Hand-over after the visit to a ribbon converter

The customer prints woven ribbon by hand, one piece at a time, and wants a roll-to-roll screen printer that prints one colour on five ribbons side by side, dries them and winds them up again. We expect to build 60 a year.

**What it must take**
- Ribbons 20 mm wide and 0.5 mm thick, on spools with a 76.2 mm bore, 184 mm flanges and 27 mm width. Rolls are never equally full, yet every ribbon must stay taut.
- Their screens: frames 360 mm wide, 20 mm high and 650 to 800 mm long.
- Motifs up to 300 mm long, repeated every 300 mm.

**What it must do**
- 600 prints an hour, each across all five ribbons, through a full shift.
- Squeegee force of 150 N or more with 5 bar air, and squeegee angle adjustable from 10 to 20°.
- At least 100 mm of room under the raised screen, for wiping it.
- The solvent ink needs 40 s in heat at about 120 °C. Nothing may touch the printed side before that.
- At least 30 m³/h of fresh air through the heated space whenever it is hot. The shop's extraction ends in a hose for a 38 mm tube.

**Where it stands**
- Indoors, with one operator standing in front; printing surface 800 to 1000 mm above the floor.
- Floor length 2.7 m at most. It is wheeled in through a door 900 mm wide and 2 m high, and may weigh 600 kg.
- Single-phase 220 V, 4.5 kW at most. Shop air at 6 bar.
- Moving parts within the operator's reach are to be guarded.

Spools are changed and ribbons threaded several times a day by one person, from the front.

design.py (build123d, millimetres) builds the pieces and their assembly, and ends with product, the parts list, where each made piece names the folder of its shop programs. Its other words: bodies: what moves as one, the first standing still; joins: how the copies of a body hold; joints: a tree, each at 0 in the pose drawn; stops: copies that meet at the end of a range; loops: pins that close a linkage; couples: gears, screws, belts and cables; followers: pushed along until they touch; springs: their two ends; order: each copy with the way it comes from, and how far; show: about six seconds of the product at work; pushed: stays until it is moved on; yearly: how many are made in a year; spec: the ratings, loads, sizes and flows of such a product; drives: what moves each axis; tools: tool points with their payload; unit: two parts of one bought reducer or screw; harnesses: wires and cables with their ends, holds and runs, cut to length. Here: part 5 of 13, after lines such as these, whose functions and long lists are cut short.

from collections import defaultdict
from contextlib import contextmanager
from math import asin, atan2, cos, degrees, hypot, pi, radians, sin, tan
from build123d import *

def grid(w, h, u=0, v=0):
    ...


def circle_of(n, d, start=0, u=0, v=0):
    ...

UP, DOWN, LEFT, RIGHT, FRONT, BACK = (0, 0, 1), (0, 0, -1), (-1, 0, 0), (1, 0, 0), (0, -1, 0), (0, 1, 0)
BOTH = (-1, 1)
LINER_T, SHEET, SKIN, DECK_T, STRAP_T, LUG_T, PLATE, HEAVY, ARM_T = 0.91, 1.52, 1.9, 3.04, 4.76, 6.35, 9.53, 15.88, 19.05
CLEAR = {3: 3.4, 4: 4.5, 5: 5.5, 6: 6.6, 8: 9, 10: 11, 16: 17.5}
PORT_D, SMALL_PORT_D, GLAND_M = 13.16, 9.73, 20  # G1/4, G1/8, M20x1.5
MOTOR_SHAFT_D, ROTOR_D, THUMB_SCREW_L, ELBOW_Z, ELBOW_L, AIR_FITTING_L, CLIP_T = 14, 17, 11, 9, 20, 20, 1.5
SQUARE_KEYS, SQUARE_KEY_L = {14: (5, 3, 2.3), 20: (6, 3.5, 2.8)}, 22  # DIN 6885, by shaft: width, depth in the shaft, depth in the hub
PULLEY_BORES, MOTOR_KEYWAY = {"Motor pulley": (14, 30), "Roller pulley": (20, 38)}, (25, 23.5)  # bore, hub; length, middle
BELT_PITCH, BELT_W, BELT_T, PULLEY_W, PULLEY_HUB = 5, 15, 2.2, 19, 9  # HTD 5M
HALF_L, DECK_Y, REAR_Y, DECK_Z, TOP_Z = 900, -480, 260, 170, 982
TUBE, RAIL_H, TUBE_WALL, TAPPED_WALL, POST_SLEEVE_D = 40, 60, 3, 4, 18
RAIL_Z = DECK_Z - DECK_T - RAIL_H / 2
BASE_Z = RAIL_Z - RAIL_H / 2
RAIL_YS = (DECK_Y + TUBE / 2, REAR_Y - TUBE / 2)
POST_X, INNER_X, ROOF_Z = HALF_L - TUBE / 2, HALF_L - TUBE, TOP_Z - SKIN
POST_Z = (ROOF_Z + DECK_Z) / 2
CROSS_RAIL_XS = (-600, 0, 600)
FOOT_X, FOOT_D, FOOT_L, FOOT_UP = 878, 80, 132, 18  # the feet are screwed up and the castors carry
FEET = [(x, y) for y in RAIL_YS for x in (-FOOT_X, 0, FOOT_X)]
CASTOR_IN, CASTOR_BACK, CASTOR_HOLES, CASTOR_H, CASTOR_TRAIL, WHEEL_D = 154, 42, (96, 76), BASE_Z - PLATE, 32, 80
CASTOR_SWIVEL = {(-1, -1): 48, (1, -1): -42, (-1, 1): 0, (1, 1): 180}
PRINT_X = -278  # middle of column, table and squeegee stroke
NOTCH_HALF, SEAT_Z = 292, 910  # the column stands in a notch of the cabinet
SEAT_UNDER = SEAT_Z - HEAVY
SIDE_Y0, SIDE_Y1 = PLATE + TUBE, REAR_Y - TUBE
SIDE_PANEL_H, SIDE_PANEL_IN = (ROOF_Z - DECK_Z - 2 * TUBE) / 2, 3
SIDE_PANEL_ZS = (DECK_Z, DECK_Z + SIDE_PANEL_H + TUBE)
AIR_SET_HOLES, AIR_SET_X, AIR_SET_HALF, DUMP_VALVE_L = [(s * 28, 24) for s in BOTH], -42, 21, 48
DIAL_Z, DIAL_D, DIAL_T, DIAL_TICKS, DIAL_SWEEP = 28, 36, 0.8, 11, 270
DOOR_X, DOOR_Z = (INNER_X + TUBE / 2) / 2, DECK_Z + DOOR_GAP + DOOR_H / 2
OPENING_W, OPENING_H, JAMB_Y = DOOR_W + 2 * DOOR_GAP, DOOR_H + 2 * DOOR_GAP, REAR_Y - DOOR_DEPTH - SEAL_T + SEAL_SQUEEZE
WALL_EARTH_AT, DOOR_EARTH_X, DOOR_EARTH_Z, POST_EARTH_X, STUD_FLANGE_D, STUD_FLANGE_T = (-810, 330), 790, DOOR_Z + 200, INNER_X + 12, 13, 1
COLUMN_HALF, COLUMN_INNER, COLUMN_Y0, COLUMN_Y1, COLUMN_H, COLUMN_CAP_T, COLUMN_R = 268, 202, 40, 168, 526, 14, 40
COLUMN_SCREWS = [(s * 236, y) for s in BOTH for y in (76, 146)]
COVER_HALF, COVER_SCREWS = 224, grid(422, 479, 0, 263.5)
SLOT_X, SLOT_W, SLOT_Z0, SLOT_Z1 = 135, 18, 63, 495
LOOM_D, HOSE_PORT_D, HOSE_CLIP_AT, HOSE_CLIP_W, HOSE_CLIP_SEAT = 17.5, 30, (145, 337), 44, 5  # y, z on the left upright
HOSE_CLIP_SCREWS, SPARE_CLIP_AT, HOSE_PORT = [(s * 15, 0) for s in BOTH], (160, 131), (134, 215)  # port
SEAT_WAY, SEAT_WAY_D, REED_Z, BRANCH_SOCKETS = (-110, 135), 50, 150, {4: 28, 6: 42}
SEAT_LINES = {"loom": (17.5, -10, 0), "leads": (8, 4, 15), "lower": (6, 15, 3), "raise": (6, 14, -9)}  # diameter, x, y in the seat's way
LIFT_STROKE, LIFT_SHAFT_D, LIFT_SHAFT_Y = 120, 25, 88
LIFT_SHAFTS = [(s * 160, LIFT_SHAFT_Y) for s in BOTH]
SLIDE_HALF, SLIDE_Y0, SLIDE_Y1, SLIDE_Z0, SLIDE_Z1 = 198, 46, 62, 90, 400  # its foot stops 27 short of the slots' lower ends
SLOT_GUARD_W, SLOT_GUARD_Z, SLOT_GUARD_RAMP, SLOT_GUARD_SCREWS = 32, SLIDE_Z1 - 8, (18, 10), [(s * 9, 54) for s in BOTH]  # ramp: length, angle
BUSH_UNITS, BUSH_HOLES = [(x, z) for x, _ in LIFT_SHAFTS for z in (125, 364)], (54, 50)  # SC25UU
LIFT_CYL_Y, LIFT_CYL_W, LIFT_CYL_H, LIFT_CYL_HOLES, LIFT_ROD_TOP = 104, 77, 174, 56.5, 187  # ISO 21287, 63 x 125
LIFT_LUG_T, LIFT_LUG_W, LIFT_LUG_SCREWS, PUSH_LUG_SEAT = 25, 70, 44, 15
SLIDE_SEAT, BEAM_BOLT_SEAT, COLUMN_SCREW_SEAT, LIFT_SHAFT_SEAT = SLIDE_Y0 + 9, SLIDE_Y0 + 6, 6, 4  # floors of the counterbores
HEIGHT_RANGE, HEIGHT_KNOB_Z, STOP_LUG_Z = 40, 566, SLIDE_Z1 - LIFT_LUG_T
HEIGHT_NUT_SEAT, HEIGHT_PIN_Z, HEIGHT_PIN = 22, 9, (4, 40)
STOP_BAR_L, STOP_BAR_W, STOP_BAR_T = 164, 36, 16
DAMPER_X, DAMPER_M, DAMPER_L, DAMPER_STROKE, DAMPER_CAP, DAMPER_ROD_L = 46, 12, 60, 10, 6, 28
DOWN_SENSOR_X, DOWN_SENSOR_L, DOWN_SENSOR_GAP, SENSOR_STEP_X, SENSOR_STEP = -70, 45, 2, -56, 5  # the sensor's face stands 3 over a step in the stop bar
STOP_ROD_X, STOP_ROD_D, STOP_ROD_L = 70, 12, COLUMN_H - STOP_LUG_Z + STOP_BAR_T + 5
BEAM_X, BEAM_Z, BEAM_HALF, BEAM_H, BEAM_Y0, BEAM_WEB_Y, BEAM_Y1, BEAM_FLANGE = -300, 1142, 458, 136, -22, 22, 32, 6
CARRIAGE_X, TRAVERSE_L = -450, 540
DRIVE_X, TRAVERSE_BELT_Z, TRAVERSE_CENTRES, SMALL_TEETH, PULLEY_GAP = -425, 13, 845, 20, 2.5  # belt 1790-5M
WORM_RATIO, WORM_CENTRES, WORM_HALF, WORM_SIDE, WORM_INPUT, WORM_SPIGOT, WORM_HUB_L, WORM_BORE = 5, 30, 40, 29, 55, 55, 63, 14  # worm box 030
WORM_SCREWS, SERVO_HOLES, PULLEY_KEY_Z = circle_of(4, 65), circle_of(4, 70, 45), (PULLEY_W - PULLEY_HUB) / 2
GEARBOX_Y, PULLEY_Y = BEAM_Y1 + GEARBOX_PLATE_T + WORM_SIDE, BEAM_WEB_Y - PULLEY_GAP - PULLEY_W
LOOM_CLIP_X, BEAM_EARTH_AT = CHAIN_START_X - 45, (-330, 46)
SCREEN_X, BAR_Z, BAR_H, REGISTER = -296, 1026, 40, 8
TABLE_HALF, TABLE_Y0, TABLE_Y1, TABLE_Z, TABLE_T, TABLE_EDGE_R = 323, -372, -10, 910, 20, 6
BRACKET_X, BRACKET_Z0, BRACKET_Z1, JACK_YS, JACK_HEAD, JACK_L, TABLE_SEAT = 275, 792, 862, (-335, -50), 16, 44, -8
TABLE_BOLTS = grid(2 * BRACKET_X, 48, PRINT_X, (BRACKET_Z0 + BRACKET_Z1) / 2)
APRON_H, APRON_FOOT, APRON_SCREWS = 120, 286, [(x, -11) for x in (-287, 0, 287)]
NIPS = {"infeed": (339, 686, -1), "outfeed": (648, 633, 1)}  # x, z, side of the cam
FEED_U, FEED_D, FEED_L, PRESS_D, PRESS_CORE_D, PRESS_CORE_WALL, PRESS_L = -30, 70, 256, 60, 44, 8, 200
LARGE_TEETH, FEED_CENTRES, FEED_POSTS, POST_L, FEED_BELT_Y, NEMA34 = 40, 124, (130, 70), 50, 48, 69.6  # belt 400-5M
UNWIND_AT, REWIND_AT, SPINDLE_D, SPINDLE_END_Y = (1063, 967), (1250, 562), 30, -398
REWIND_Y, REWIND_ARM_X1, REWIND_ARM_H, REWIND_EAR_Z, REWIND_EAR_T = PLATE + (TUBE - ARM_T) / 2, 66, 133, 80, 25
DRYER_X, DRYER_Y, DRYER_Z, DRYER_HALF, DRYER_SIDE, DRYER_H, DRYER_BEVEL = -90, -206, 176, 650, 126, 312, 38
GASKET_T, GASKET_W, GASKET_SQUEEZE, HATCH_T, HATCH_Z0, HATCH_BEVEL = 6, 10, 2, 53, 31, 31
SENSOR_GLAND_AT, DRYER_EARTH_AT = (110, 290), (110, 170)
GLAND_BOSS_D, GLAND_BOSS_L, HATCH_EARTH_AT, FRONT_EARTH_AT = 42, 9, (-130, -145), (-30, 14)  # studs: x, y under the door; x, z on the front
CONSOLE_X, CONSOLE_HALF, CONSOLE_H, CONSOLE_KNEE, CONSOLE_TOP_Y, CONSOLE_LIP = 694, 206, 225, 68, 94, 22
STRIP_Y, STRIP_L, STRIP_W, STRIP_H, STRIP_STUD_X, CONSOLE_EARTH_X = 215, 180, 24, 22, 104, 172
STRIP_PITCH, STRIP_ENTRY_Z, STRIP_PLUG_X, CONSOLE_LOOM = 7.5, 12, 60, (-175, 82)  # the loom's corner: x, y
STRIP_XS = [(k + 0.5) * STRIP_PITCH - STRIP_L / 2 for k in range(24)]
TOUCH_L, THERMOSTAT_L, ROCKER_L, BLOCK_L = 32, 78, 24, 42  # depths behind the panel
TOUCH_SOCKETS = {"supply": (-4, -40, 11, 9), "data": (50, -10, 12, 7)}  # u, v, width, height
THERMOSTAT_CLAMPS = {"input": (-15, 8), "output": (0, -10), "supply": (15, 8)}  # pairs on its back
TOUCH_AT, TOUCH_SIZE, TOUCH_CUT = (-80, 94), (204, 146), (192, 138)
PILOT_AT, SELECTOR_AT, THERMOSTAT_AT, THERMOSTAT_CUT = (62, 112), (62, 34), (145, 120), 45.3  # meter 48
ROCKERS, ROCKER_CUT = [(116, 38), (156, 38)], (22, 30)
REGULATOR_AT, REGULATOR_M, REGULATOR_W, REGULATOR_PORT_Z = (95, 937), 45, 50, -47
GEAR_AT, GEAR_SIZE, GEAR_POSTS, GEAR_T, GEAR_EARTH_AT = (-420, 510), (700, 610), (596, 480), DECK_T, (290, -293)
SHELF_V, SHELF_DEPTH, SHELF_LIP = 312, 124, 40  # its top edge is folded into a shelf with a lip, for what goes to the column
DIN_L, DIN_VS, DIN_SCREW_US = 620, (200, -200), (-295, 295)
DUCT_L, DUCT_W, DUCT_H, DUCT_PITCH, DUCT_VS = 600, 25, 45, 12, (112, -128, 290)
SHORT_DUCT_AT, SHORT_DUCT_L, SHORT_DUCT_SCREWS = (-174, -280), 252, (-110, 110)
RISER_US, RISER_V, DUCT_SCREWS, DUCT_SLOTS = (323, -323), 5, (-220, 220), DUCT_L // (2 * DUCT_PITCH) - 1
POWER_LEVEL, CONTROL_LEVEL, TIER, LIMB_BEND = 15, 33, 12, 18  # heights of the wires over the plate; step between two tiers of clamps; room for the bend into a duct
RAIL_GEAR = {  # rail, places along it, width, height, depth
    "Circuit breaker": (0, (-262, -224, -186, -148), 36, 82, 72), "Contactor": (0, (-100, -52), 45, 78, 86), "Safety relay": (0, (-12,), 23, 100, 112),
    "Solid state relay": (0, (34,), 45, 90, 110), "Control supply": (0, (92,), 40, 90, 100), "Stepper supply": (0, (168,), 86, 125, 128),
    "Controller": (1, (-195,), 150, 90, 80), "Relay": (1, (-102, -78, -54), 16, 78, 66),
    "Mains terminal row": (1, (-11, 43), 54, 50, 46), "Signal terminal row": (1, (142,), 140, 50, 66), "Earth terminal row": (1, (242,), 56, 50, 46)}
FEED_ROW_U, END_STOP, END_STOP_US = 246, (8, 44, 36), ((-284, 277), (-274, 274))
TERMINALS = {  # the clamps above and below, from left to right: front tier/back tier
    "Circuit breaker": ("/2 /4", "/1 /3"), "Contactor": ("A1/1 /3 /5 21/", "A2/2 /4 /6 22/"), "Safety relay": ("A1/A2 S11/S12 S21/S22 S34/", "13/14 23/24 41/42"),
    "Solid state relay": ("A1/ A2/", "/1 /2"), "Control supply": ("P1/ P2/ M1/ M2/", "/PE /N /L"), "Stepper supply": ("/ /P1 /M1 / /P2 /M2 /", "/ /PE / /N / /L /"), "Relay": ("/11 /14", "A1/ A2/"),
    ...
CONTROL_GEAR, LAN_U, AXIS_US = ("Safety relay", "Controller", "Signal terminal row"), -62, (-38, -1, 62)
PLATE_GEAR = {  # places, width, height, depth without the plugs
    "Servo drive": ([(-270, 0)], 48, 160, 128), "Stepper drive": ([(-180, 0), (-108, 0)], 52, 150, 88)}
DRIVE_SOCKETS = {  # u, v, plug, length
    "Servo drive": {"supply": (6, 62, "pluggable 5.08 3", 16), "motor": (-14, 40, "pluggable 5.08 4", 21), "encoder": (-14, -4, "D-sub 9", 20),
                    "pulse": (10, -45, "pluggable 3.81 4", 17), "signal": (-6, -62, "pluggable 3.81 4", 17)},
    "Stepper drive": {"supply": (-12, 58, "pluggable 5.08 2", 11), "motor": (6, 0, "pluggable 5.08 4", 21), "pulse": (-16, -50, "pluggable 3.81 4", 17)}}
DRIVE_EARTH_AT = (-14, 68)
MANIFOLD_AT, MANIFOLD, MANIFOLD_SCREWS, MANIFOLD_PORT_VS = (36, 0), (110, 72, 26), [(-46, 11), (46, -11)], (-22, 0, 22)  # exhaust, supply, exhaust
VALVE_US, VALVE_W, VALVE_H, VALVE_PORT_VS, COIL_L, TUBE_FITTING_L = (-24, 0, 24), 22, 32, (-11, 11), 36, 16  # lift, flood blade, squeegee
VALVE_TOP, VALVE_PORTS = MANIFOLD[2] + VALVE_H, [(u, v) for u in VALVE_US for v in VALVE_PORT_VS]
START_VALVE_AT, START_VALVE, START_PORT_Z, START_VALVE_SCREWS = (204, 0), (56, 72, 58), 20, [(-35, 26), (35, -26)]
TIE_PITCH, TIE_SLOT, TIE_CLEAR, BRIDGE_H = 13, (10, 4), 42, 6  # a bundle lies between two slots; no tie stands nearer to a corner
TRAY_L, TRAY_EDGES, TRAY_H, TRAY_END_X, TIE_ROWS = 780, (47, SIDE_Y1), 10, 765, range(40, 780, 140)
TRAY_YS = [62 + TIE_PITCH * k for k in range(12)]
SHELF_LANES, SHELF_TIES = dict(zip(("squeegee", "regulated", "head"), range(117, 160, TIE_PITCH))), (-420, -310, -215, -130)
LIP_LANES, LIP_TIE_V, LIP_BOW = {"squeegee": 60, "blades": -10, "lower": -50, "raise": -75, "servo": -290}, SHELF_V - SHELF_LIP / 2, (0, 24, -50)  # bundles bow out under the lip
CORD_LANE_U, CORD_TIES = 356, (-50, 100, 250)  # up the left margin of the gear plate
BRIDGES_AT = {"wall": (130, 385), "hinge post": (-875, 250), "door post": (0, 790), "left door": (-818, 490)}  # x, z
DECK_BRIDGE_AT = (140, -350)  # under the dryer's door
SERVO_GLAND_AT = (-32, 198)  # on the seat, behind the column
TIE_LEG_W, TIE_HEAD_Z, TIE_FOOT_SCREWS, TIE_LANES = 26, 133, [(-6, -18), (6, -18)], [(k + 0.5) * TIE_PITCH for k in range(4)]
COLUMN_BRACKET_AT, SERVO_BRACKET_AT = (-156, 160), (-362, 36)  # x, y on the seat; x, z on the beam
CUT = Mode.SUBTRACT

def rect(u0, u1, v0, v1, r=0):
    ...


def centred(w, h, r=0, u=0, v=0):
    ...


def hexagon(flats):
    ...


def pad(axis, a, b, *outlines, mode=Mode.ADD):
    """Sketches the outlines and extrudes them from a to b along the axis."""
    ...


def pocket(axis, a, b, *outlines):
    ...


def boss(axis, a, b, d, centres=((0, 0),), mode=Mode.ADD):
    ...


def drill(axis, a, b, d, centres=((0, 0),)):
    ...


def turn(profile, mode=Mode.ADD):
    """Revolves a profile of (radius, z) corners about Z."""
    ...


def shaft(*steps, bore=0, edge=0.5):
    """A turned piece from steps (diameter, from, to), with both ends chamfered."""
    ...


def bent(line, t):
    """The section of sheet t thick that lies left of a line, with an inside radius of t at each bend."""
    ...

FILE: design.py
def make_terminal_strip():
    with BuildPart() as p:
        pad("Z", 0, 3, centred(2 * STRIP_STUD_X + 18, STRIP_W, 3))
        pad("Z", 3, STRIP_H, centred(STRIP_L, STRIP_W))
        drill("Y", STRIP_W / 2 - 6, STRIP_W / 2, 3.5, [(x, STRIP_ENTRY_Z) for x in STRIP_XS])
        drill("Z", STRIP_H - 3, STRIP_H, 4, [(x, 6) for x in STRIP_XS])  # terminal screws
        pocket("Y", -STRIP_W / 2, 6 - STRIP_W / 2, centred(40, 9, 2, STRIP_PLUG_X, STRIP_ENTRY_Z))  # D-sub 25
        for d, depth in ((CLEAR[6], 3), (STUD_FLANGE_D + 0.5, 1)):
            drill("Z", 0, depth, d, [(s * STRIP_STUD_X, 0) for s in BOTH])
    return p.part


def make_touch_panel():
    with BuildPart() as p:
        pad("Z", 0, 6, centred(*TOUCH_SIZE, 4))
        chamfer(p.edges().group_by(Axis.Z)[-1], 2)
        pocket("Z", 5.4, 6, centred(186, 128, 2))
        pocket("Z", 4, 6, centred(155, 88, 0, 0, 3))
        pad("Z", -TOUCH_L, 0, centred(TOUCH_CUT[0] - 0.6, TOUCH_CUT[1] - 0.6, 2))
        pocket("Z", -TOUCH_L, 13 - TOUCH_L, *[centred(w, h, 0, u, v) for u, v, w, h in TOUCH_SOCKETS.values()])
    return p.part


def make_touch_glass():
    with BuildPart() as p:
        pad("Z", 4, 5, centred(155, 88, 0, 0, 3))
    return p.part


def make_panel_clamp(w, h):
    """The fixing frame that holds a device from behind its panel."""
    with BuildPart() as p:
        pad("Z", -SHEET - 8, -SHEET, centred(w + 8, h + 8, 3))
        pocket("Z", -SHEET - 8, 0, centred(w - 0.6, h - 0.6, 2))
    return p.part


def make_thermostat():
    with BuildPart() as p:
        pad("Z", 0, 7, centred(48, 48, 2))
        pocket("Z", 6.4, 7, centred(38, 25, 1, 0, 7))
        pad("Z", 7, 8, *[centred(7, 7, 2, u, -15) for u in (-15, -5, 5, 15)])
        pad("Z", -THERMOSTAT_L, 0, centred(THERMOSTAT_CUT - 0.6, THERMOSTAT_CUT - 0.6, 2))
        drill("Z", -THERMOSTAT_L, 6 - THERMOSTAT_L, 3.5, [(u, v + s * 3.5) for u, v in THERMOSTAT_CLAMPS.values() for s in BOTH])
    return p.part


def make_rocker_frame():
    w, h = ROCKER_CUT
    with BuildPart() as p:
        pad("Z", 0, 2.5, centred(w + 4, h + 4, 1))
        pad("Z", -ROCKER_L, 0, centred(w - 0.1, h - 0.1))
        pad("X", -4, 4, *[[(s * (h / 2 - 1), -SHEET), (s * (h / 2 + 0.5), -SHEET), (s * (h / 2 - 1), -12)] for s in BOTH])
    return p.part


def make_rocker_key():
    with BuildPart() as p:
        pad("X", -8, 8, [(-11, 2.5), (11, 2.5), (11, 4), (0, 4.5), (-11, 8)])
    return p.part


def make_button_bezel():
    with BuildPart() as p:
        shaft((22, -16, 0), (30, 0, 10), edge=1)
        drill("Z", 4, 10, 24)
    return p.part


def make_button_cap():
    with BuildPart() as p:
        turn([(0, 4), (11.95, 4), (11.95, 13, 2), (0, 13)])
    return p.part


def make_stop_mushroom():
    with BuildPart() as p:
        turn([(0, 4), (11.95, 4), (11.95, 17), (20, 17), (20, 27, 5), (8, 29), (8, 28), (0, 28)])
    return p.part


def make_selector_knob():
    with BuildPart() as p:
        boss("Z", 4, 14, 23.9)
        pad("Z", 14, 26, centred(7, 28, 3))
    return p.part


def make_pilot_lamp():
    with BuildPart() as p:
        turn([(0, -16), (11, -16), (11, 0), (12.5, 0), (12.5, 3), (10.5, 3), (10.5, 11, 5), (0, 11)])
    return p.part


def make_contact_block():
    with BuildPart() as p:
        boss("Z", 0, 8, 30)
        pad("Z", 8, BLOCK_L, centred(28, 28, 3))
        drill("Z", 0, 16, 22)
    return p.part


def make_main_switch():
    with BuildPart() as p:
        pad("Z", 0, 5, centred(64, 64, 5))
        shaft((22, -16, 0), (46, 0, 16))
        pad("Z", 16, 32, centred(12, 52, 4))
    return p.part


def make_main_switch_block():
    with BuildPart() as p:
        boss("Z", 0, 8, 36)
        pad("Z", 8, BLOCK_L, centred(48, 48, 4))
        drill("Z", 0, 16, 22)
    return p.part


def make_air_set():
    """Filter-regulator G1/4 on its bracket: the ports run along y, the bracket lies on x = 0."""
    with BuildPart() as p:
        pad("Z", -20, 22, centred(2 * AIR_SET_HALF, 2 * AIR_SET_HALF, 6, AIR_SET_X))
        boss("Z", -82, -20, 38, [(AIR_SET_X, 0)])
        fillet(p.edges().group_by(Axis.Z)[0], 9)
        boss("Z", -92, -82, 10, [(AIR_SET_X, 0)])
        boss("Z", 22, 46, 38, [(AIR_SET_X, 0)])
        boss("Z", -32, -20, 41, [(AIR_SET_X, 0)])  # the bowl's locking ring
        drill("Z", -68, -38, 9, circle_of(6, 44, 30, AIR_SET_X))  # sight windows of its guard
        boss("Z", 22, 25, 5, grid(32, 32, AIR_SET_X))  # heads of the bonnet's screws
        pad("Y", -35, 35, [(0, 14), (0, 38), (-40, 38), (-40, 35), (-2.5, 35), (-2.5, 14)])
        drill("X", -3, 0, CLEAR[5], AIR_SET_HOLES)
        drill("Y", -8, 8, 6, [(AIR_SET_X, 0)])  # way through filter and valve
        for s in BOTH:
            drill("Y", s * AIR_SET_HALF, s * 8, PORT_D, [(AIR_SET_X, 0)])  # G1/4 port
    return p.part


def make_air_set_knob():
    with BuildPart() as p:
        shaft((33, 46, 82), edge=2)
        drill("Z", 54, 82, 3, circle_of(16, 34.5, 10))  # grip ribs
    return p.part


def dial_ticks(z):
    """One tick a bar, from 0 to 10."""
    with BuildSketch(Plane.XY.offset(z)) as ticks:
        with PolarLocations(DIAL_D / 2 - 3, DIAL_TICKS, 90 - DIAL_SWEEP / 2, DIAL_SWEEP, endpoint=True):
            Rectangle(3.5, 0.6)
    extrude(ticks.sketch, -0.3, mode=CUT)


def gauge_hand():
    face = DIAL_Z + DIAL_T
    pad("Z", face, face + 0.5, [(-1, -5), (1, -5), (0.3, 13), (-0.3, 13)])
    shaft((2, DIAL_Z, face), (4, face, face + 1), edge=0)


def make_air_gauge():
    with BuildPart() as p:
        shaft((14, 0, 8), (42, 8, DIAL_Z + 2), edge=1)
        drill("Z", DIAL_Z, DIAL_Z + 2, DIAL_D)
        gauge_hand()
    return p.part


def make_gauge_dial():
    with BuildPart() as p:
        shaft((DIAL_D, 0, DIAL_T), bore=2, edge=0)
        dial_ticks(DIAL_T)
    return p.part


def make_air_fitting():
    with BuildPart() as p:
        shaft((PORT_D, -8, 0), (14, 0, AIR_FITTING_L), bore=6)
        pad("Z", 0, 8, hexagon(17))
        drill("Z", 3, AIR_FITTING_L, 8)  # push-in 8
    return p.part


def make_dump_valve():
    """Its sleeve shuts the air off and vents the machine, and takes a padlock."""
    with BuildPart() as p:
        shaft((PORT_D, -8, 0), (17, 0, 10), (26, 10, 32), (17, 32, DUMP_VALVE_L))  # G1/4
        pad("Z", DUMP_VALVE_L - 9, DUMP_VALVE_L, hexagon(19))
        drill("Z", -8, DUMP_VALVE_L, 6)
        drill("Z", DUMP_VALVE_L - 13, DUMP_VALVE_L, PORT_D)  # G1/4 port
    return p.part

def start_valve_ports(depth=0):
    """Inlet, outlet and exhaust of the soft-start valve: a point so deep in each, and its way out."""
    u, v = START_VALVE[0] / 2 - depth, START_VALVE[1] / 2 - depth
    return [((u, 0, START_PORT_Z), RIGHT), ((-u, 0, START_PORT_Z), LEFT), ((0, v, START_PORT_Z), BACK)]


def make_soft_start_valve():
    """Without current it vents every cylinder's supply; with it, it fills them slowly."""
    length, width, height = START_VALVE
    port = [(0, START_PORT_Z)]
    with BuildPart() as p:
        pad("Z", 0, 3, centred(length + 28, width, 3))
        pad("Z", 3, height, centred(length, width, 3))
        pad("Z", 8, height, rect(-VALVE_W / 2, VALVE_W / 2, -width / 2 - COIL_L, -width / 2))  # coil and plug
        drill("X", -length / 2, length / 2, 8, port)  # poppets
        drill("Y", 0, width / 2, 8, port)
        for s in BOTH:
            drill("X", s * length / 2, s * (length / 2 - 13), PORT_D, port)  # G1/4 port
        drill("Y", width / 2 - 13, width / 2, PORT_D, port)
        drill("Z", 0, 3, CLEAR[5], START_VALVE_SCREWS)
    return p.part


def make_squeegee_regulator():
    """Panel regulator with a gauge in its knob; z = 0 is the panel's face."""
    half, port = REGULATOR_W / 2, [(0, REGULATOR_PORT_Z)]
    with BuildPart() as p:
        pad("Z", REGULATOR_PORT_Z - 15, -SKIN, centred(REGULATOR_W, REGULATOR_W, 6))
        shaft((REGULATOR_M, -SKIN - 1, 8), (42, 8, DIAL_Z + 2), edge=1)
        drill("Z", DIAL_Z + DIAL_T, DIAL_Z + 2, DIAL_D)
        dial_ticks(DIAL_Z + DIAL_T)
        gauge_hand()
        drill("X", -half, half, 4, port)  # way through the valve
        for s in BOTH:
            drill("X", s * half, s * (half - 9), SMALL_PORT_D, port)  # G1/8 port
    return p.part


def make_grommet():
    with BuildPart() as p:
        turn([(4, -SHEET - 3), (5.8, -SHEET - 3), (6.8, -SHEET), (6, -SHEET), (6, 0), (8, 0), (8, 2, 1), (4, 2)])
    return p.part


def plate_gear_screws():
    return [(u, v + s * (h / 2 + 8)) for spots, _, h, _ in PLATE_GEAR.values() for u, v in spots for s in BOTH]


def make_gear_plate():
    with BuildPart() as p:
        pad("X", -GEAR_SIZE[0] / 2, GEAR_SIZE[0] / 2, bent([(-GEAR_SIZE[1] / 2, -GEAR_T), (SHELF_V, -GEAR_T), (SHELF_V, SHELF_DEPTH), (SHELF_V - SHELF_LIP, SHELF_DEPTH)], GEAR_T))
        pocket("Z", SHELF_DEPTH - GEAR_T, SHELF_DEPTH, *[centred(*TIE_SLOT[::-1], 1, u, LIP_TIE_V) for u in beside_lanes(LIP_LANES.values())])
        pocket("Z", SHELF_DEPTH - GEAR_T, SHELF_DEPTH, *[centred(14, 48, 4, u, SHELF_V - SHELF_LIP) for u in DUCT_SCREWS])  # way for the top duct's screws
        pocket("Z", SHELF_DEPTH - 3 * GEAR_T, SHELF_DEPTH, *[centred(88, 3 * SHELF_LIP, u=s * GEAR_SIZE[0] / 2, v=SHELF_V) for s in BOTH])  # the lip stops short of the risers' lids
        edge, (v0, v1) = CORD_LANE_U + TIE_PITCH + 2, (CORD_TIES[0] - 20, CORD_TIES[-1] + 20)
        pad("Z", -GEAR_T, 0, [(GEAR_SIZE[0] / 2, v0), (edge, v0, 6), (edge, v1, 6), (GEAR_SIZE[0] / 2, v1)])
        pocket("Z", -GEAR_T, 0, *[centred(*TIE_SLOT[::-1], 1, u, v) for u in beside_lanes([CORD_LANE_U]) for v in CORD_TIES])
        pocket("Y", SHELF_V - GEAR_T, SHELF_V, *[centred(*TIE_SLOT, 1, GEAR_AT[0] - x, y - PLATE - POST_L - GEAR_T) for x in SHELF_TIES for y in beside_lanes(SHELF_LANES.values())])
        drill("Z", -GEAR_T, 0, CLEAR[8], grid(*GEAR_POSTS))
        drill("Z", -GEAR_T, 0, 6, [GEAR_EARTH_AT])  # M6: a screw from behind is the earth stud
        drill("Z", -GEAR_T, 0, 5, [(u, v) for u in DIN_SCREW_US for v in DIN_VS] + [(u, v) for u in DUCT_SCREWS for v in DUCT_VS] + plate_gear_screws())  # M5
        drill("Z", -GEAR_T, 0, 5, [(u, RISER_V + v) for u in RISER_US for v in DUCT_SCREWS] + [(SHORT_DUCT_AT[0] + u, SHORT_DUCT_AT[1]) for u in SHORT_DUCT_SCREWS])  # M5
        drill("Z", -GEAR_T, 0, 5, [(MANIFOLD_AT[0] + u, MANIFOLD_AT[1] + v) for u, v in MANIFOLD_SCREWS])  # M5
        drill("Z", -GEAR_T, 0, 5, [(START_VALVE_AT[0] + u, START_VALVE_AT[1] + v) for u, v in START_VALVE_SCREWS])  # M5
    return p.part


def make_din_rail():
    half = [(13.5, 0), (13.5, 6.5), (17.5, 6.5), (17.5, 7.5), (12.5, 7.5), (12.5, 1)]  # DIN rail 35 x 7.5
    with BuildPart() as p:
        pad("X", -DIN_L / 2, DIN_L / 2, half + [(-v, z) for v, z in half[::-1]])
        drill("Z", 0, 1, CLEAR[5], [(u, 0) for u in DIN_SCREW_US])
    return p.part


def make_wiring_duct(length, screws, mouths=()):
    """Its fingers are broken out at the mouths, where other ducts meet it."""
    w = DUCT_W / 2
    half = [(w, 0), (w, DUCT_H - 3), (w + 0.6, DUCT_H - 3), (w, DUCT_H), (w - 1.5, DUCT_H), (w - 1.5, 1.5)]
    with BuildPart() as p:
        pad("X", -length / 2, length / 2, half + [(-v, z) for v, z in half[::-1]])
        pocket("Y", -DUCT_W, DUCT_W, *[rect(u - 4, u + 4, 10, DUCT_H) for u in range(DUCT_PITCH - length // 2, length // 2, DUCT_PITCH)])
        for mouth in mouths:
            first = DUCT_PITCH * round(mouth / DUCT_PITCH - 1)
            pocket("Y", -DUCT_W, DUCT_W, rect(max(first - 4, -length / 2), min(first + 2 * DUCT_PITCH + 4, length / 2), 3, DUCT_H))
        drill("Z", 0, 1.5, CLEAR[5], [(u, 0) for u in screws])
    return p.part


def make_duct_lid(length):
    w = DUCT_W / 2
    half = [(w + 0.6, 0), (w + 0.6, -3), (w, -3), (w + 0.8, -6), (w + 2, -6), (w + 2, 1.5)]
    with BuildPart() as p:
        pad("X", -length / 2, length / 2, half + [(-v, z) for v, z in half[::-1]])
    return p.part


def rail_housing(w, h, depth):
    """A stepped housing that clips over the DIN rail."""
    half = [(17.5, 7.5), (17.5, 6.5), (17, 6.5), (18, 2), (h / 2, 2), (h / 2, 0.7 * depth), (0.3 * h, 0.7 * depth), (0.3 * h, depth)]
    pad("X", -w / 2, w / 2, half + [(-v, z) for v, z in half[::-1]])


def terminals(name):
    """The clamps of a device on the rails: name, u, side (1 above, -1 below) and height over the plate."""
    tiers = [CONTROL_LEVEL + TIER / 2, CONTROL_LEVEL - TIER / 2] if name in CONTROL_GEAR else [CONTROL_LEVEL, POWER_LEVEL]
    return [(pin, RAIL_GEAR[name][2] * ((k + 0.5) / len(row.split()) - 0.5), side, tier)
            for side, row in zip((1, -1), TERMINALS[name]) for k, pins in enumerate(row.split()) for pin, tier in zip(pins.split("/"), tiers) if pin]


def make_rail_device(name):
    w, h, depth = RAIL_GEAR[name][2:]
    with BuildPart() as p:
        rail_housing(w, h, depth)
        pocket("Z", 0.7 * depth - 4, 0.7 * depth, *[centred(4, 5, 0, u, s * 0.4 * h) for u, s in sorted({clamp[1:3] for clamp in terminals(name)})])  # terminal screws
        for s in BOTH:
            pocket("Y", s * h / 2, s * (h / 2 - 2), *[centred(4, 5, 0, u, z) for _, u, side, z in terminals(name) if side == s])  # wire entries
        if name == "Circuit breaker":
            pad("X", 3 - w / 2, w / 2 - 3, [(-8, depth), (2, depth + 9, 1), (7, depth + 6, 1), (4, depth)])  # toggle
        if name == "Controller":
            pocket("Z", depth - 13, depth, centred(12, 7, 0, LAN_U))  # RJ45
            pocket("Z", depth - 8, depth, *[centred(7, 17, 1, u) for u in AXIS_US])  # pulse outputs
    return p.part


def make_rail_end_stop():
    with BuildPart() as p:
        rail_housing(*END_STOP)
        boss("Z", 1, 7.5, 4)  # its screw bears on the rail
        drill("Z", END_STOP[2] - 12, END_STOP[2], 6)
    return p.part


def make_plate_device(name):
    w, h, depth = PLATE_GEAR[name][1:]
    with BuildPart() as p:
        pad("Z", 0, 3, centred(w, h + 32, 3))
        pad("Z", 3, depth, centred(w, h, 2))
        pocket("Z", depth - 8, depth, *[centred(7, length, 1, u, v) for u, v, _, length in DRIVE_SOCKETS[name].values()])
        if name == "Servo drive":
            drill("Z", depth - 8, depth, 5, [DRIVE_EARTH_AT])
        pocket("Y", -h / 2, h / 2, *[rect(w / 2 - 10, w / 2, z, z + 6) for z in range(8, depth - 18, 9)])  # cooling fins
        drill("Z", 0, 3, CLEAR[5], [(0, s * (h / 2 + 8)) for s in BOTH])
    return p.part


def make_valve_manifold():
    length, width, height = MANIFOLD
    galleries = [(v, height / 2) for v in MANIFOLD_PORT_VS]
    with BuildPart() as p:
        pad("Z", 0, height, centred(length, width))
        drill("X", -36, length / 2, 8, galleries)
        drill("X", length / 2 - 13, length / 2, PORT_D, galleries)  # G1/4 ports
        drill("Z", height / 2, height, 5, [(u, v) for u in VALVE_US for v in MANIFOLD_PORT_VS])
        pad("Z", height, VALVE_TOP, *[centred(VALVE_W, width, 1, u) for u in VALVE_US])  # spools and springs
        drill("Z", VALVE_TOP - 9, VALVE_TOP, SMALL_PORT_D, VALVE_PORTS)  # G1/8 ports
        drill("Z", 0, height, CLEAR[5], MANIFOLD_SCREWS)
    return p.part


def make_valve_coil():
    with BuildPart() as p:
        pad("Z", 0, VALVE_H, centred(VALVE_W, COIL_L, 2))
        pad("Z", -18, 0, rect(-9, 9, -COIL_L / 2, 8, 2))  # plug
    return p.part


def make_tube_fitting():
    with BuildPart() as p:
        shaft((SMALL_PORT_D, -6, 0), (12, 0, TUBE_FITTING_L))
        pad("Z", 0, 7, hexagon(13))
        drill("Z", -6, 2, 4)
        drill("Z", 2, TUBE_FITTING_L, 6)  # push-in 6
    return p.part


def make_silencer():
    with BuildPart() as p:
        turn([(0, -8), (PORT_D / 2, -8), (PORT_D / 2, 5), (5, 24, 2), (0, 24)])
        pad("Z", 0, 5, hexagon(15))
        drill("Z", -8, 20, 7)
    return p.part


def beside_lanes(lanes):
    """The places of the tie slots on both sides of neighbouring lanes."""
    return sorted({y + s * TIE_PITCH / 2 for y in lanes for s in BOTH})


def make_cable_tray():
    """Two lie on the cabinet's floor, and one rises to the console. Each bundle is tied in a lane between two rows of slots, and crosses no cut edge: the ends are folded down too."""
    (y0, y1), corner = TRAY_EDGES, 6
    with BuildPart() as p:
        pad("X", corner, TRAY_L - corner, bent([(y1, 0), (y1, TRAY_H), (y0, TRAY_H), (y0, 0)], SHEET))
        pad("Y", y0 + corner, y1 - corner, bent([(TRAY_L, 0), (TRAY_L, TRAY_H), (0, TRAY_H), (0, 0)], SHEET))  # the open corners drain the wash before coating
        pocket("Z", TRAY_H - SHEET, TRAY_H, *[centred(*TIE_SLOT, 1, u, y) for u in TIE_ROWS for y in beside_lanes(TRAY_YS)])
    return p.part


def make_cable_bracket():
    """Stands on z = 0, and the bundles are tied on its face y = 0. One keeps the loom clear of the lift's slide; one takes the flexing of the servo's cables off their plugs."""
    w, tip = TIE_LEG_W / 2, TIE_LANES[-1] + TIE_PITCH
    with BuildPart() as p:
        pad("X", -w, w, bent([(-TIE_LEG_W, 0), (DECK_T, 0), (DECK_T, TIE_HEAD_Z - 12)], DECK_T))
        pad("Y", 0, DECK_T, [(-w, TIE_HEAD_Z - 12), (tip, TIE_HEAD_Z - 12, 3), (tip, TIE_HEAD_Z + 9, 3), (-w, TIE_HEAD_Z + 9, 3)])
        pocket("Y", 0, DECK_T, *[centred(*TIE_SLOT[::-1], 1, u, TIE_HEAD_Z) for u in beside_lanes(TIE_LANES)])
        drill("Z", 0, DECK_T, CLEAR[4], TIE_FOOT_SCREWS)
    return p.part


# ======================================================================== where each copy goes, in the order of assembly
places, bodies, joins, order = defaultdict(list), defaultdict(list, frame=[]), [], []
benches = [order]
BRIDGES, EARTH_STUDS, EARTH_SEATS, HUNG = {}, {}, defaultdict(lambda: STUD_FLANGE_T, {"gear plate": GEAR_T, "beam": 0}), {}
HERE = Location()


def at(x, y, z, way=UP, spin=0):
    """The place of a piece whose own z axis points along way."""
    return Plane((x, y, z), x_dir=BACK if abs(way[0]) == 1 else RIGHT, z_dir=way).location * Rot(0, 0, spin)


def axis_of(place, way=UP):
    return [round(v, 6) for v in (place * Pos(*way)).position - place.position]


def point(place, x, y, z):
    return list((place * Pos(x, y, z)).position)


def put(name, *where, body="frame", way=None, travel=60, together=False, **more):
    """Places copies of a piece as one step, or as part of the step before, and returns their names."""
    names = [f"{name}-{len(places[name]) + k + 1}" for k in range(len(where))]
    places[name] += where
    bodies[body] += names
    if together:
        benches[-1][-1]["put"] += names
    else:
        benches[-1].append({"put": list(names), **({"from": list(way), "travel": travel} if way else {}), **more})
    return names


@contextmanager
def group(name, way=None, travel=60, **more):
    """What is built on the bench and then goes in as one."""
    benches.append([])
    yield
    steps = benches.pop()
    benches[-1] += [{"group": name, "steps": steps}, {"put": ["@" + name], **({"from": list(way), "travel": travel} if way else {}), **more}]


def screws(kind, m, length, *where, body="frame", **way_in):
    """Set screws, and screws on motors and on what turns or travels, go in with medium-strength threadlocker."""
    way_in = way_in or {"way": axis_of(where[0]), "travel": length + (14 if kind == "Set screw" else 2)}
    return put(f"{kind} M{m}x{length}", *where, body=body, **way_in)


def clinch(m, sheet, *where, body="frame", travel=3):
    join(put(f"Clinch nut M{m}", *where, body=body, way=axis_of(where[0]), travel=travel), sheet, "press")


def bearing(number, place, inner, outer, way, travel=30):
    return put(f"Bearing {number} inner", place, body=inner, way=way, travel=travel), put(f"Bearing {number} outer", place, body=outer, together=True)


def place_of(copy):
    name, _, k = copy.rpartition("-")
    return places[name][int(k) - 1]


def gland(kind, place, wall):
    name, = put(kind, place, way=axis_of(place), travel=20)
    put("Gland nut", place * at(0, 0, -wall, DOWN), way=axis_of(place, DOWN), travel=70)
    return name


def tie_bridge(name, sheet, place, body="frame"):
    BRIDGES[name], = put("Tie bridge", place, body=body, way=axis_of(place), travel=20)
    join([BRIDGES[name]], sheet, "weld")


def weld_stud(sheet, *where, body="frame"):
    studs = put("Weld stud", *where, body=body, way=axis_of(where[0]), travel=20)
    join(studs, sheet, "weld")  # capacitor discharge
    EARTH_STUDS.update({name: studs[0] for name, place in EARTHS.items() if place is where[0]})


def earth(name, body="frame", **way_in):
    """The nut on an earth stud."""
    stud = EARTHS[name] * Pos(0, 0, EARTH_SEATS[name])
    put("Nut M6", stud, body=body, **way_in or {"way": axis_of(stud), "travel": 20})


def join(firsts, seconds, how):
    """Joins each of the first copies to its own second, or all of them to a single one."""
    joins.extend([a, b, how] for a, b in zip(firsts, seconds * len(firsts) if len(seconds) == 1 else seconds))


def copies(name, piece):
    return [place * piece for place in places[name]]


# ---- Earth studs
DRYER, CONSOLE, GEAR = Pos(DRYER_X, DRYER_Y, DRYER_Z), Pos(CONSOLE_X, 0, TOP_Z), at(GEAR_AT[0], PLATE + POST_L + GEAR_T, GEAR_AT[1], BACK, 180)
SIDES = {"left": -1, "right": 1}
EARTHS = {
    "wall": at(WALL_EARTH_AT[0], PLATE, WALL_EARTH_AT[1], BACK, 180), "gear plate": GEAR * at(*GEAR_EARTH_AT, -GEAR_T, UP, 180),
    "dryer": DRYER * at(DRYER_EARTH_AT[0], DRYER_SIDE, DRYER_EARTH_AT[1], BACK, 180), "console": CONSOLE * Pos(CONSOLE_EARTH_X, STRIP_Y, SHEET),
    "dryer front": DRYER * at(FRONT_EARTH_AT[0], -DRYER_SIDE, FRONT_EARTH_AT[1], FRONT, -90), "dryer door": DRYER * at(*HATCH_EARTH_AT, HATCH_Z0, DOWN, 90),
    **{f"{side} post": at(s * POST_EARTH_X, SIDE_Y1, DOOR_EARTH_Z, FRONT) for side, s in SIDES.items()},
    **{f"{side} door": at(s * DOOR_EARTH_X, REAR_Y - SHEET, DOOR_EARTH_Z, FRONT) for side, s in SIDES.items()}}

# ---- Welded frame
long_rails = put("Base long rail", at(0, RAIL_YS[0], RAIL_Z))
end_rails = put("Base end rail", *[at(s * POST_X, sum(RAIL_YS) / 2, RAIL_Z) for s in BOTH], way=UP, travel=80)
cross_rails = put("Base cross rail", *[at(x, (DECK_Y + TUBE) / 2, RAIL_Z) for x in CROSS_RAIL_XS], way=UP, travel=80)
middle_rail = put("Base middle rail", at(0, TUBE / 2, RAIL_Z), way=UP, travel=80)
long_rails += put("Base long rail", at(0, RAIL_YS[1], RAIL_Z), way=BACK)
join(end_rails + cross_rails, middle_rail, "weld")  # MIG, like all seams of the frame
join(cross_rails, long_rails[:1], "weld")
foot_plates = []
for rail, y, face in zip(long_rails, RAIL_YS, BOTH):
    join(end_rails, [rail], "weld")
    join(put("Rail cap", *[at(s * (HALF_L - DECK_T), y, RAIL_Z, (s, 0, 0)) for s in BOTH], way=UP, travel=80), [rail], "weld")
    plates = put("Corner plate", *[Pos(s * FOOT_X, y, BASE_Z - PLATE / 2) * Rot(90 + 90 * face, 90 - 90 * s, 0) for s in BOTH], way=DOWN)
    foot_plates += plates[:1] + put("Foot plate", at(0, y, BASE_Z - PLATE / 2), way=DOWN) + plates[1:]
    join(foot_plates[-3:], [rail], "weld")
    join(plates, end_rails, "weld")
deck = put("Deck", at(0, 0, DECK_Z), way=UP)
join(long_rails + end_rails + middle_rail, deck, "weld")
wall = put("Wall", HERE, way=UP)
for k in (2, 1):
    join(put("Cable tray", Pos(TRAY_END_X - k * TRAY_L, 0, DECK_Z), way=UP), deck, "weld")
tie_bridge("wall", wall, at(BRIDGES_AT["wall"][0], 0, BRIDGES_AT["wall"][1], FRONT, 90))
tie_bridge("deck", deck, at(*DECK_BRIDGE_AT, DECK_Z))
WALL_POSTS = [c for x, z, hand in NIPS.values() for c in grid(*FEED_POSTS, x + hand * FEED_U, z - FEED_CENTRES)] + grid(*GEAR_POSTS, *GEAR_AT)
join(put("Wall post", *[at(x, PLATE, z, BACK) for x, z in WALL_POSTS], way=BACK), wall, "weld")
front_posts = put("Corner post", at(-POST_X, PLATE + TUBE / 2, POST_Z), way=BACK) + put("Rewind post", at(POST_X, PLATE + TUBE / 2, POST_Z), way=BACK)
join(put("Post sleeve", *[at(INNER_X, PLATE + TUBE / 2, REWIND_AT[1] + s * REWIND_EAR_Z, RIGHT) for s in BOTH], way=RIGHT), front_posts[1:], "weld")
rear_posts = put("Hinge post", *[at(s * POST_X, RAIL_YS[1], POST_Z) for s in BOTH], way=BACK)
door_post = put("Door post", at(0, RAIL_YS[1], DOOR_Z), way=BACK)
rear_rail = put("Rear rail", at(0, RAIL_YS[1], SEAT_UNDER - TUBE / 2), way=BACK)
join(wall + front_posts + rear_posts + door_post, deck, "weld")
join(front_posts, wall, "weld")
join(rear_posts + door_post, rear_rail, "weld")
REBATES = {}
for s, post in zip(BOTH, rear_posts):  # the rebates are stitched, and their seams sealed before coating
    opening = at(s * DOOR_X, JAMB_Y - DECK_T / 2, DOOR_Z, UP, 90 - 90 * s)
    REBATES[s] = put("Door rebate", opening, way=BACK) + put("Door rebate", opening * Rot(0, 180, 0), way=BACK)
    join(REBATES[s], rear_rail + deck, "weld")
    join(REBATES[s], door_post + [post], "weld")
for name, steel in zip(("wall", "left post", "right post"), wall + rear_posts):
    weld_stud([steel], EARTHS[name])
for name, steel in (("hinge post", rear_posts[:1]), ("door post", door_post)):
    tie_bridge(name, steel, at(BRIDGES_AT[name][0], SIDE_Y1, BRIDGES_AT[name][1], FRONT, 90))
PANEL_X = HALF_L - SIDE_PANEL_IN
for s, front, rear, panels in zip(BOTH, front_posts, rear_posts, (("Supply panel", "End panel"), ("End panel", "Rewind panel"))):
    infill = put("Side rail", *[at(s * POST_X, (SIDE_Y0 + SIDE_Y1) / 2, z + SIDE_PANEL_H + TUBE / 2) for z in SIDE_PANEL_ZS], way=(s, 0, 0))
    for panel, z in zip(panels, SIDE_PANEL_ZS):
        infill += put(panel, at(s * (PANEL_X - SHEET / 2), 0, z), way=(s, 0, 0))
    join(infill, [front], "weld")
    join(infill, [rear], "weld")
seat = put("Column seat", at(PRINT_X, 0, SEAT_Z), way=UP, travel=120)
join(wall + rear_rail, seat, "weld")
join(deck + rear_rail, put("Cable tray", Pos(TRAY_END_X + TRAY_H, 0, DECK_Z) * Rot(0, -90, 0), way=UP), "weld")
join(put("Cable bracket", Pos(PRINT_X + COLUMN_BRACKET_AT[0], COLUMN_BRACKET_AT[1], SEAT_Z), way=UP), seat, "weld")
for side, post in zip(("Left", "Right"), rear_posts):
    panel = put(f"{side} rear panel", at(0, REAR_Y - SIDE_PANEL_IN, SEAT_UNDER), way=BACK)
    join(rear_rail + [post], panel, "weld")
    join(wall + seat + panel + [post], put(f"{side} top cover", at(0, 0, TOP_Z), way=UP, travel=100), "weld")

# ---- Castors and levelling feet
UNDER_Z = BASE_Z - PLATE
CASTORS = {}
for k, ((s, face), swivel) in enumerate(CASTOR_SWIVEL.items()):
    top, name = at(s * (FOOT_X - CASTOR_IN), RAIL_YS[face > 0] - face * CASTOR_BACK, UNDER_Z), f"castor {k + 1}"
    CASTORS[name] = top * Rot(0, 0, swivel)
    put("Castor plate", top, way=DOWN)
    put("Castor fork", CASTORS[name], body=name, together=True)
    put("Castor wheel", CASTORS[name] * at(CASTOR_TRAIL, 0, WHEEL_D / 2 - CASTOR_H, FRONT), body=name + " wheel", together=True)
    for x, y in grid(*CASTOR_HOLES):
        screws("Hex bolt", 8, 12, top * at(x, y, -4, DOWN))
for k, (x, y) in enumerate(FEET):
    name = f"foot {k + 1}"
    with group(name, way=DOWN):
        put("Levelling foot", at(x, y, FOOT_UP), body=name)
        put("Foot pad", at(x, y, FOOT_UP), body=name, together=True)
        put("Nut M16", at(x, y, UNDER_Z, DOWN), body=name, way=UP, travel=70)

# ---- Table
TABLE = Pos(PRINT_X, 0, TABLE_Z)
put("Table bracket", *[at(PRINT_X + s * BRACKET_X, 0, BRACKET_Z1) for s in BOTH], way=FRONT)
screws("Cap screw", 8, 30, *[at(x, PLATE, z, BACK) for x, z in TABLE_BOLTS], path=[[0, 80, 0], [-60, 0, -60], [0, REAR_Y, 0]])
JACKS = [TABLE * Pos(s * BRACKET_X, y, 0) for s in BOTH for y in JACK_YS]
for k, jack in enumerate(JACKS):
    with group(f"table jack {k + 1}", way=UP, travel=30):
        put("Table jack", jack * Pos(0, 0, -TABLE_T))
        put("Nut M10", jack * Pos(0, 0, BRACKET_Z1 - TABLE_Z), way=DOWN, travel=30)
put("Table", TABLE, way=UP)
screws("Cap screw", 6, 20, *[jack * Pos(0, 0, TABLE_SEAT) for jack in JACKS])
put("Apron", TABLE * Pos(0, TABLE_Y0, 0), way=FRONT)
screws("Button screw", 6, 12, *[TABLE * at(x, TABLE_Y0 - SKIN, z, FRONT) for x, z in APRON_SCREWS])

# ---- Column and lift
COLUMN = Pos(PRINT_X, 0, SEAT_Z)
UNDER_SEAT = [[0, 0, -120], [0, REAR_Y, 0]]
CAP_TOP = COLUMN_H + COLUMN_CAP_T
STOP_BAR = COLUMN * Pos(0, LIFT_SHAFT_Y, STOP_LUG_Z)
DAMPERS = {f"{side} damper": STOP_BAR * Pos(s * DAMPER_X, 0, 0) for side, s in SIDES.items()}
SEAT_HOLES = {name: (PRINT_X + SEAT_WAY[0] + x, SEAT_WAY[1] + y) for name, (_, x, y) in SEAT_LINES.items()}
join(put("Cable bush", COLUMN * Pos(*SEAT_WAY, 0), way=UP), seat, "snap")
put("Lift cylinder", COLUMN * Pos(0, LIFT_CYL_Y, 0), way=UP)
put("Lift piston rod", COLUMN * Pos(0, LIFT_CYL_Y, 0), body="lift", together=True)
screws("Cap screw", 8, 30, *[COLUMN * at(x, y, -HEAVY, DOWN) for x, y in grid(LIFT_CYL_HOLES, LIFT_CYL_HOLES, 0, LIFT_CYL_Y)], path=UNDER_SEAT)
LIFT_PORTS = [COLUMN * at(-LIFT_CYL_W / 2, LIFT_CYL_Y, z, LEFT) for z in (12, LIFT_CYL_H - 12)]
put("Lift check valve", LIFT_PORTS[0], way=LEFT, travel=10)
throttle = put("Lift pressure valve", LIFT_PORTS[1], way=LEFT, travel=10)
join(put("Pilot branch", LIFT_PORTS[1], way=BACK, travel=20), throttle, "press")  # a push-in collet grips its stem
put("Lift shaft", *[COLUMN * Pos(x, y, 0) for x, y in LIFT_SHAFTS], way=UP)
screws("Cap screw", 10, 30, *[COLUMN * at(x, y, -HEAVY, DOWN) for x, y in LIFT_SHAFTS], path=UNDER_SEAT)

with group("lift slide", way=UP, travel=460):
    put("Lift slide", COLUMN, body="lift")
    put("Ball bush unit", *[COLUMN * Pos(x, LIFT_SHAFT_Y, z) for x, z in BUSH_UNITS], body="lift", way=BACK)
    screws("Cap screw", 8, 20, *[COLUMN * at(x, SLIDE_SEAT, z, FRONT) for unit in BUSH_UNITS for x, z in grid(*BUSH_HOLES, *unit)], body="lift")
    put("Stop lug", COLUMN * Pos(0, SLIDE_Y1, STOP_LUG_Z), body="lift", way=BACK)
    with group("stop bar", way=DOWN):
        put("Stop bar", STOP_BAR, body="stop bar")
        for name, damper in DAMPERS.items():
            put("Shock absorber", damper, body="stop bar", way=DOWN, travel=20)
            put("Shock absorber rod", damper, body=name, together=True)
            put("Stop bar nut", damper * at(0, 0, -STOP_BAR_T, DOWN, 30), body="stop bar", way=DOWN, travel=DAMPER_L)
        put("Head-down sensor", STOP_BAR * Pos(DOWN_SENSOR_X, 0, -DOWN_SENSOR_GAP), body="stop bar", way=DOWN, travel=20)
        put("Stop bar nut", STOP_BAR * at(DOWN_SENSOR_X, 0, -STOP_BAR_T, DOWN, 30), body="stop bar", way=DOWN, travel=DOWN_SENSOR_L)
    put("Height screw", STOP_BAR, body="print height", way=DOWN, travel=240)
    put("Push lug", COLUMN * Pos(0, SLIDE_Y1, LIFT_ROD_TOP), body="lift", way=BACK)
    screws("Cap screw", 8, 25, *[COLUMN * at(s * LIFT_LUG_SCREWS / 2, SLIDE_SEAT, z + LIFT_LUG_T / 2, FRONT) for s in BOTH for z in (LIFT_ROD_TOP, STOP_LUG_Z)], body="lift")
screws("Cap screw", 10, 30, COLUMN * Pos(0, LIFT_CYL_Y, LIFT_ROD_TOP + PUSH_LUG_SEAT), body="lift", path=[[0, 0, 45], [0, REAR_Y, 0]])
join(put("Lift buffer", *[COLUMN * at(x, y, COLUMN_H, DOWN) for x, y in LIFT_SHAFTS], way=UP, travel=20), ["Lift shaft-1", "Lift shaft-2"], "press")
put("Left upright", COLUMN, way=UP, travel=560)
put("Right upright", COLUMN, way=UP, travel=560)
screws("Cap screw", 8, 30, *[COLUMN * at(x, y, -HEAVY, DOWN) for x, y in COLUMN_SCREWS], path=UNDER_SEAT)
with group("column cap", way=UP, travel=STOP_ROD_L + 10):
    cap = put("Column cap", COLUMN * Pos(0, 0, COLUMN_H))
    put("Stop rod", COLUMN * at(STOP_ROD_X, LIFT_SHAFT_Y, COLUMN_H, DOWN), way=DOWN)
    screws("Cap screw", 6, 20, COLUMN * Pos(STOP_ROD_X, LIFT_SHAFT_Y, COLUMN_H + COLUMN_SCREW_SEAT))
    put("Slot guard", *[COLUMN * Pos(s * SLOT_X, 0, 0) for s in BOTH], way=DOWN)
    screws("Button screw", 4, 10, *[COLUMN * at(s * SLOT_X + x, y, COLUMN_H - SHEET, DOWN) for s in BOTH for x, y in SLOT_GUARD_SCREWS])
screws("Cap screw", 8, 25, *[COLUMN * Pos(x, y, COLUMN_H + COLUMN_SCREW_SEAT) for x, y in COLUMN_SCREWS])
screws("Cap screw", 10, 30, *[COLUMN * Pos(x, y, COLUMN_H + LIFT_SHAFT_SEAT) for x, y in LIFT_SHAFTS])
join(put("Height nut", COLUMN * Pos(0, LIFT_SHAFT_Y, CAP_TOP), way=UP, travel=70), cap, "press")
put("Nut M16", COLUMN * Pos(0, LIFT_SHAFT_Y, CAP_TOP + 8), body="print height", way=UP, travel=50)
put("Height knob", COLUMN * Pos(0, LIFT_SHAFT_Y, HEIGHT_KNOB_Z), body="print height", way=UP, travel=30)
join(put("Pin 4x40", COLUMN * at(-HEIGHT_PIN[1] / 2, LIFT_SHAFT_Y, HEIGHT_KNOB_Z + HEIGHT_PIN_Z, RIGHT), body="print height", way=RIGHT), ["Height screw-1"], "press")
put("Column front cover", COLUMN * Pos(0, COLUMN_Y0 - SHEET, 0), way=FRONT)
screws("Button screw", 5, 8, *[COLUMN * at(x, COLUMN_Y0 - SHEET, z, FRONT) for x, z in COVER_SCREWS])
HOSE_CLIP = COLUMN * Pos(-COLUMN_HALF - HOSE_CLIP_W / 2, *HOSE_CLIP_AT)
for spin in (180, 0):
    put("Hose clip", HOSE_CLIP * Rot(0, 0, spin), way=LEFT)
screws("Cap screw", 6, 35, *[HOSE_CLIP * at(-HOSE_CLIP_SEAT, y, z, LEFT) for y, z in HOSE_CLIP_SCREWS])
SERVO_FITTING, = put("Conduit fitting", COLUMN * Pos(*SERVO_GLAND_AT, 0), way=UP, travel=20)

# ---- Beam and traverse
BEAM, CARRIAGE, BARS = Pos(BEAM_X, 0, BEAM_Z), Pos(CARRIAGE_X, 0, BEAM_Z), Pos(SCREEN_X, 0, BAR_Z)
GEARBOX, TRAVERSE_SHAFT = BEAM * at(DRIVE_X, GEARBOX_Y, TRAVERSE_BELT_Z, FRONT), BEAM * at(DRIVE_X, PULLEY_Y, TRAVERSE_BELT_Z, BACK, -90)
SERVO = GEARBOX * at(WORM_INPUT, -WORM_CENTRES, 0, LEFT, 90)
DRIVE_PULLEY = BEAM * at(DRIVE_X, PULLEY_Y + PULLEY_W, TRAVERSE_BELT_Z, FRONT)
RETURN_PULLEY = DRIVE_PULLEY * Pos(TRAVERSE_CENTRES, 0, 0)
EARTHS["beam"] = BEAM * at(BEAM_EARTH_AT[0], BEAM_Y1, BEAM_EARTH_AT[1], BACK)


def pulley(name, place, body, end=UP):
    """A key, a pulley that goes over the shaft's free end, and its set screw on the key."""
    d = PULLEY_BORES[name][0]
    w, sunk, _ = SQUARE_KEYS[d]
    put(f"Key {w}x{w}", place * Pos(0, d / 2, PULLEY_KEY_Z), body=body, path=[axis_of(place, (0, 4, 0)), axis_of(place, 60 * Vector(end))])
    put(name, place, body=body, way=axis_of(place, end), travel=40)
    screws("Set screw", 5, 6, place * at(0, d / 2 + w - sunk + 6, -PULLEY_HUB / 2, BACK), body=body)


put("Beam spacer", *[Pos(PRINT_X + s * SLOT_X, 0, BEAM_Z) for s in BOTH], body="lift", way=FRONT)
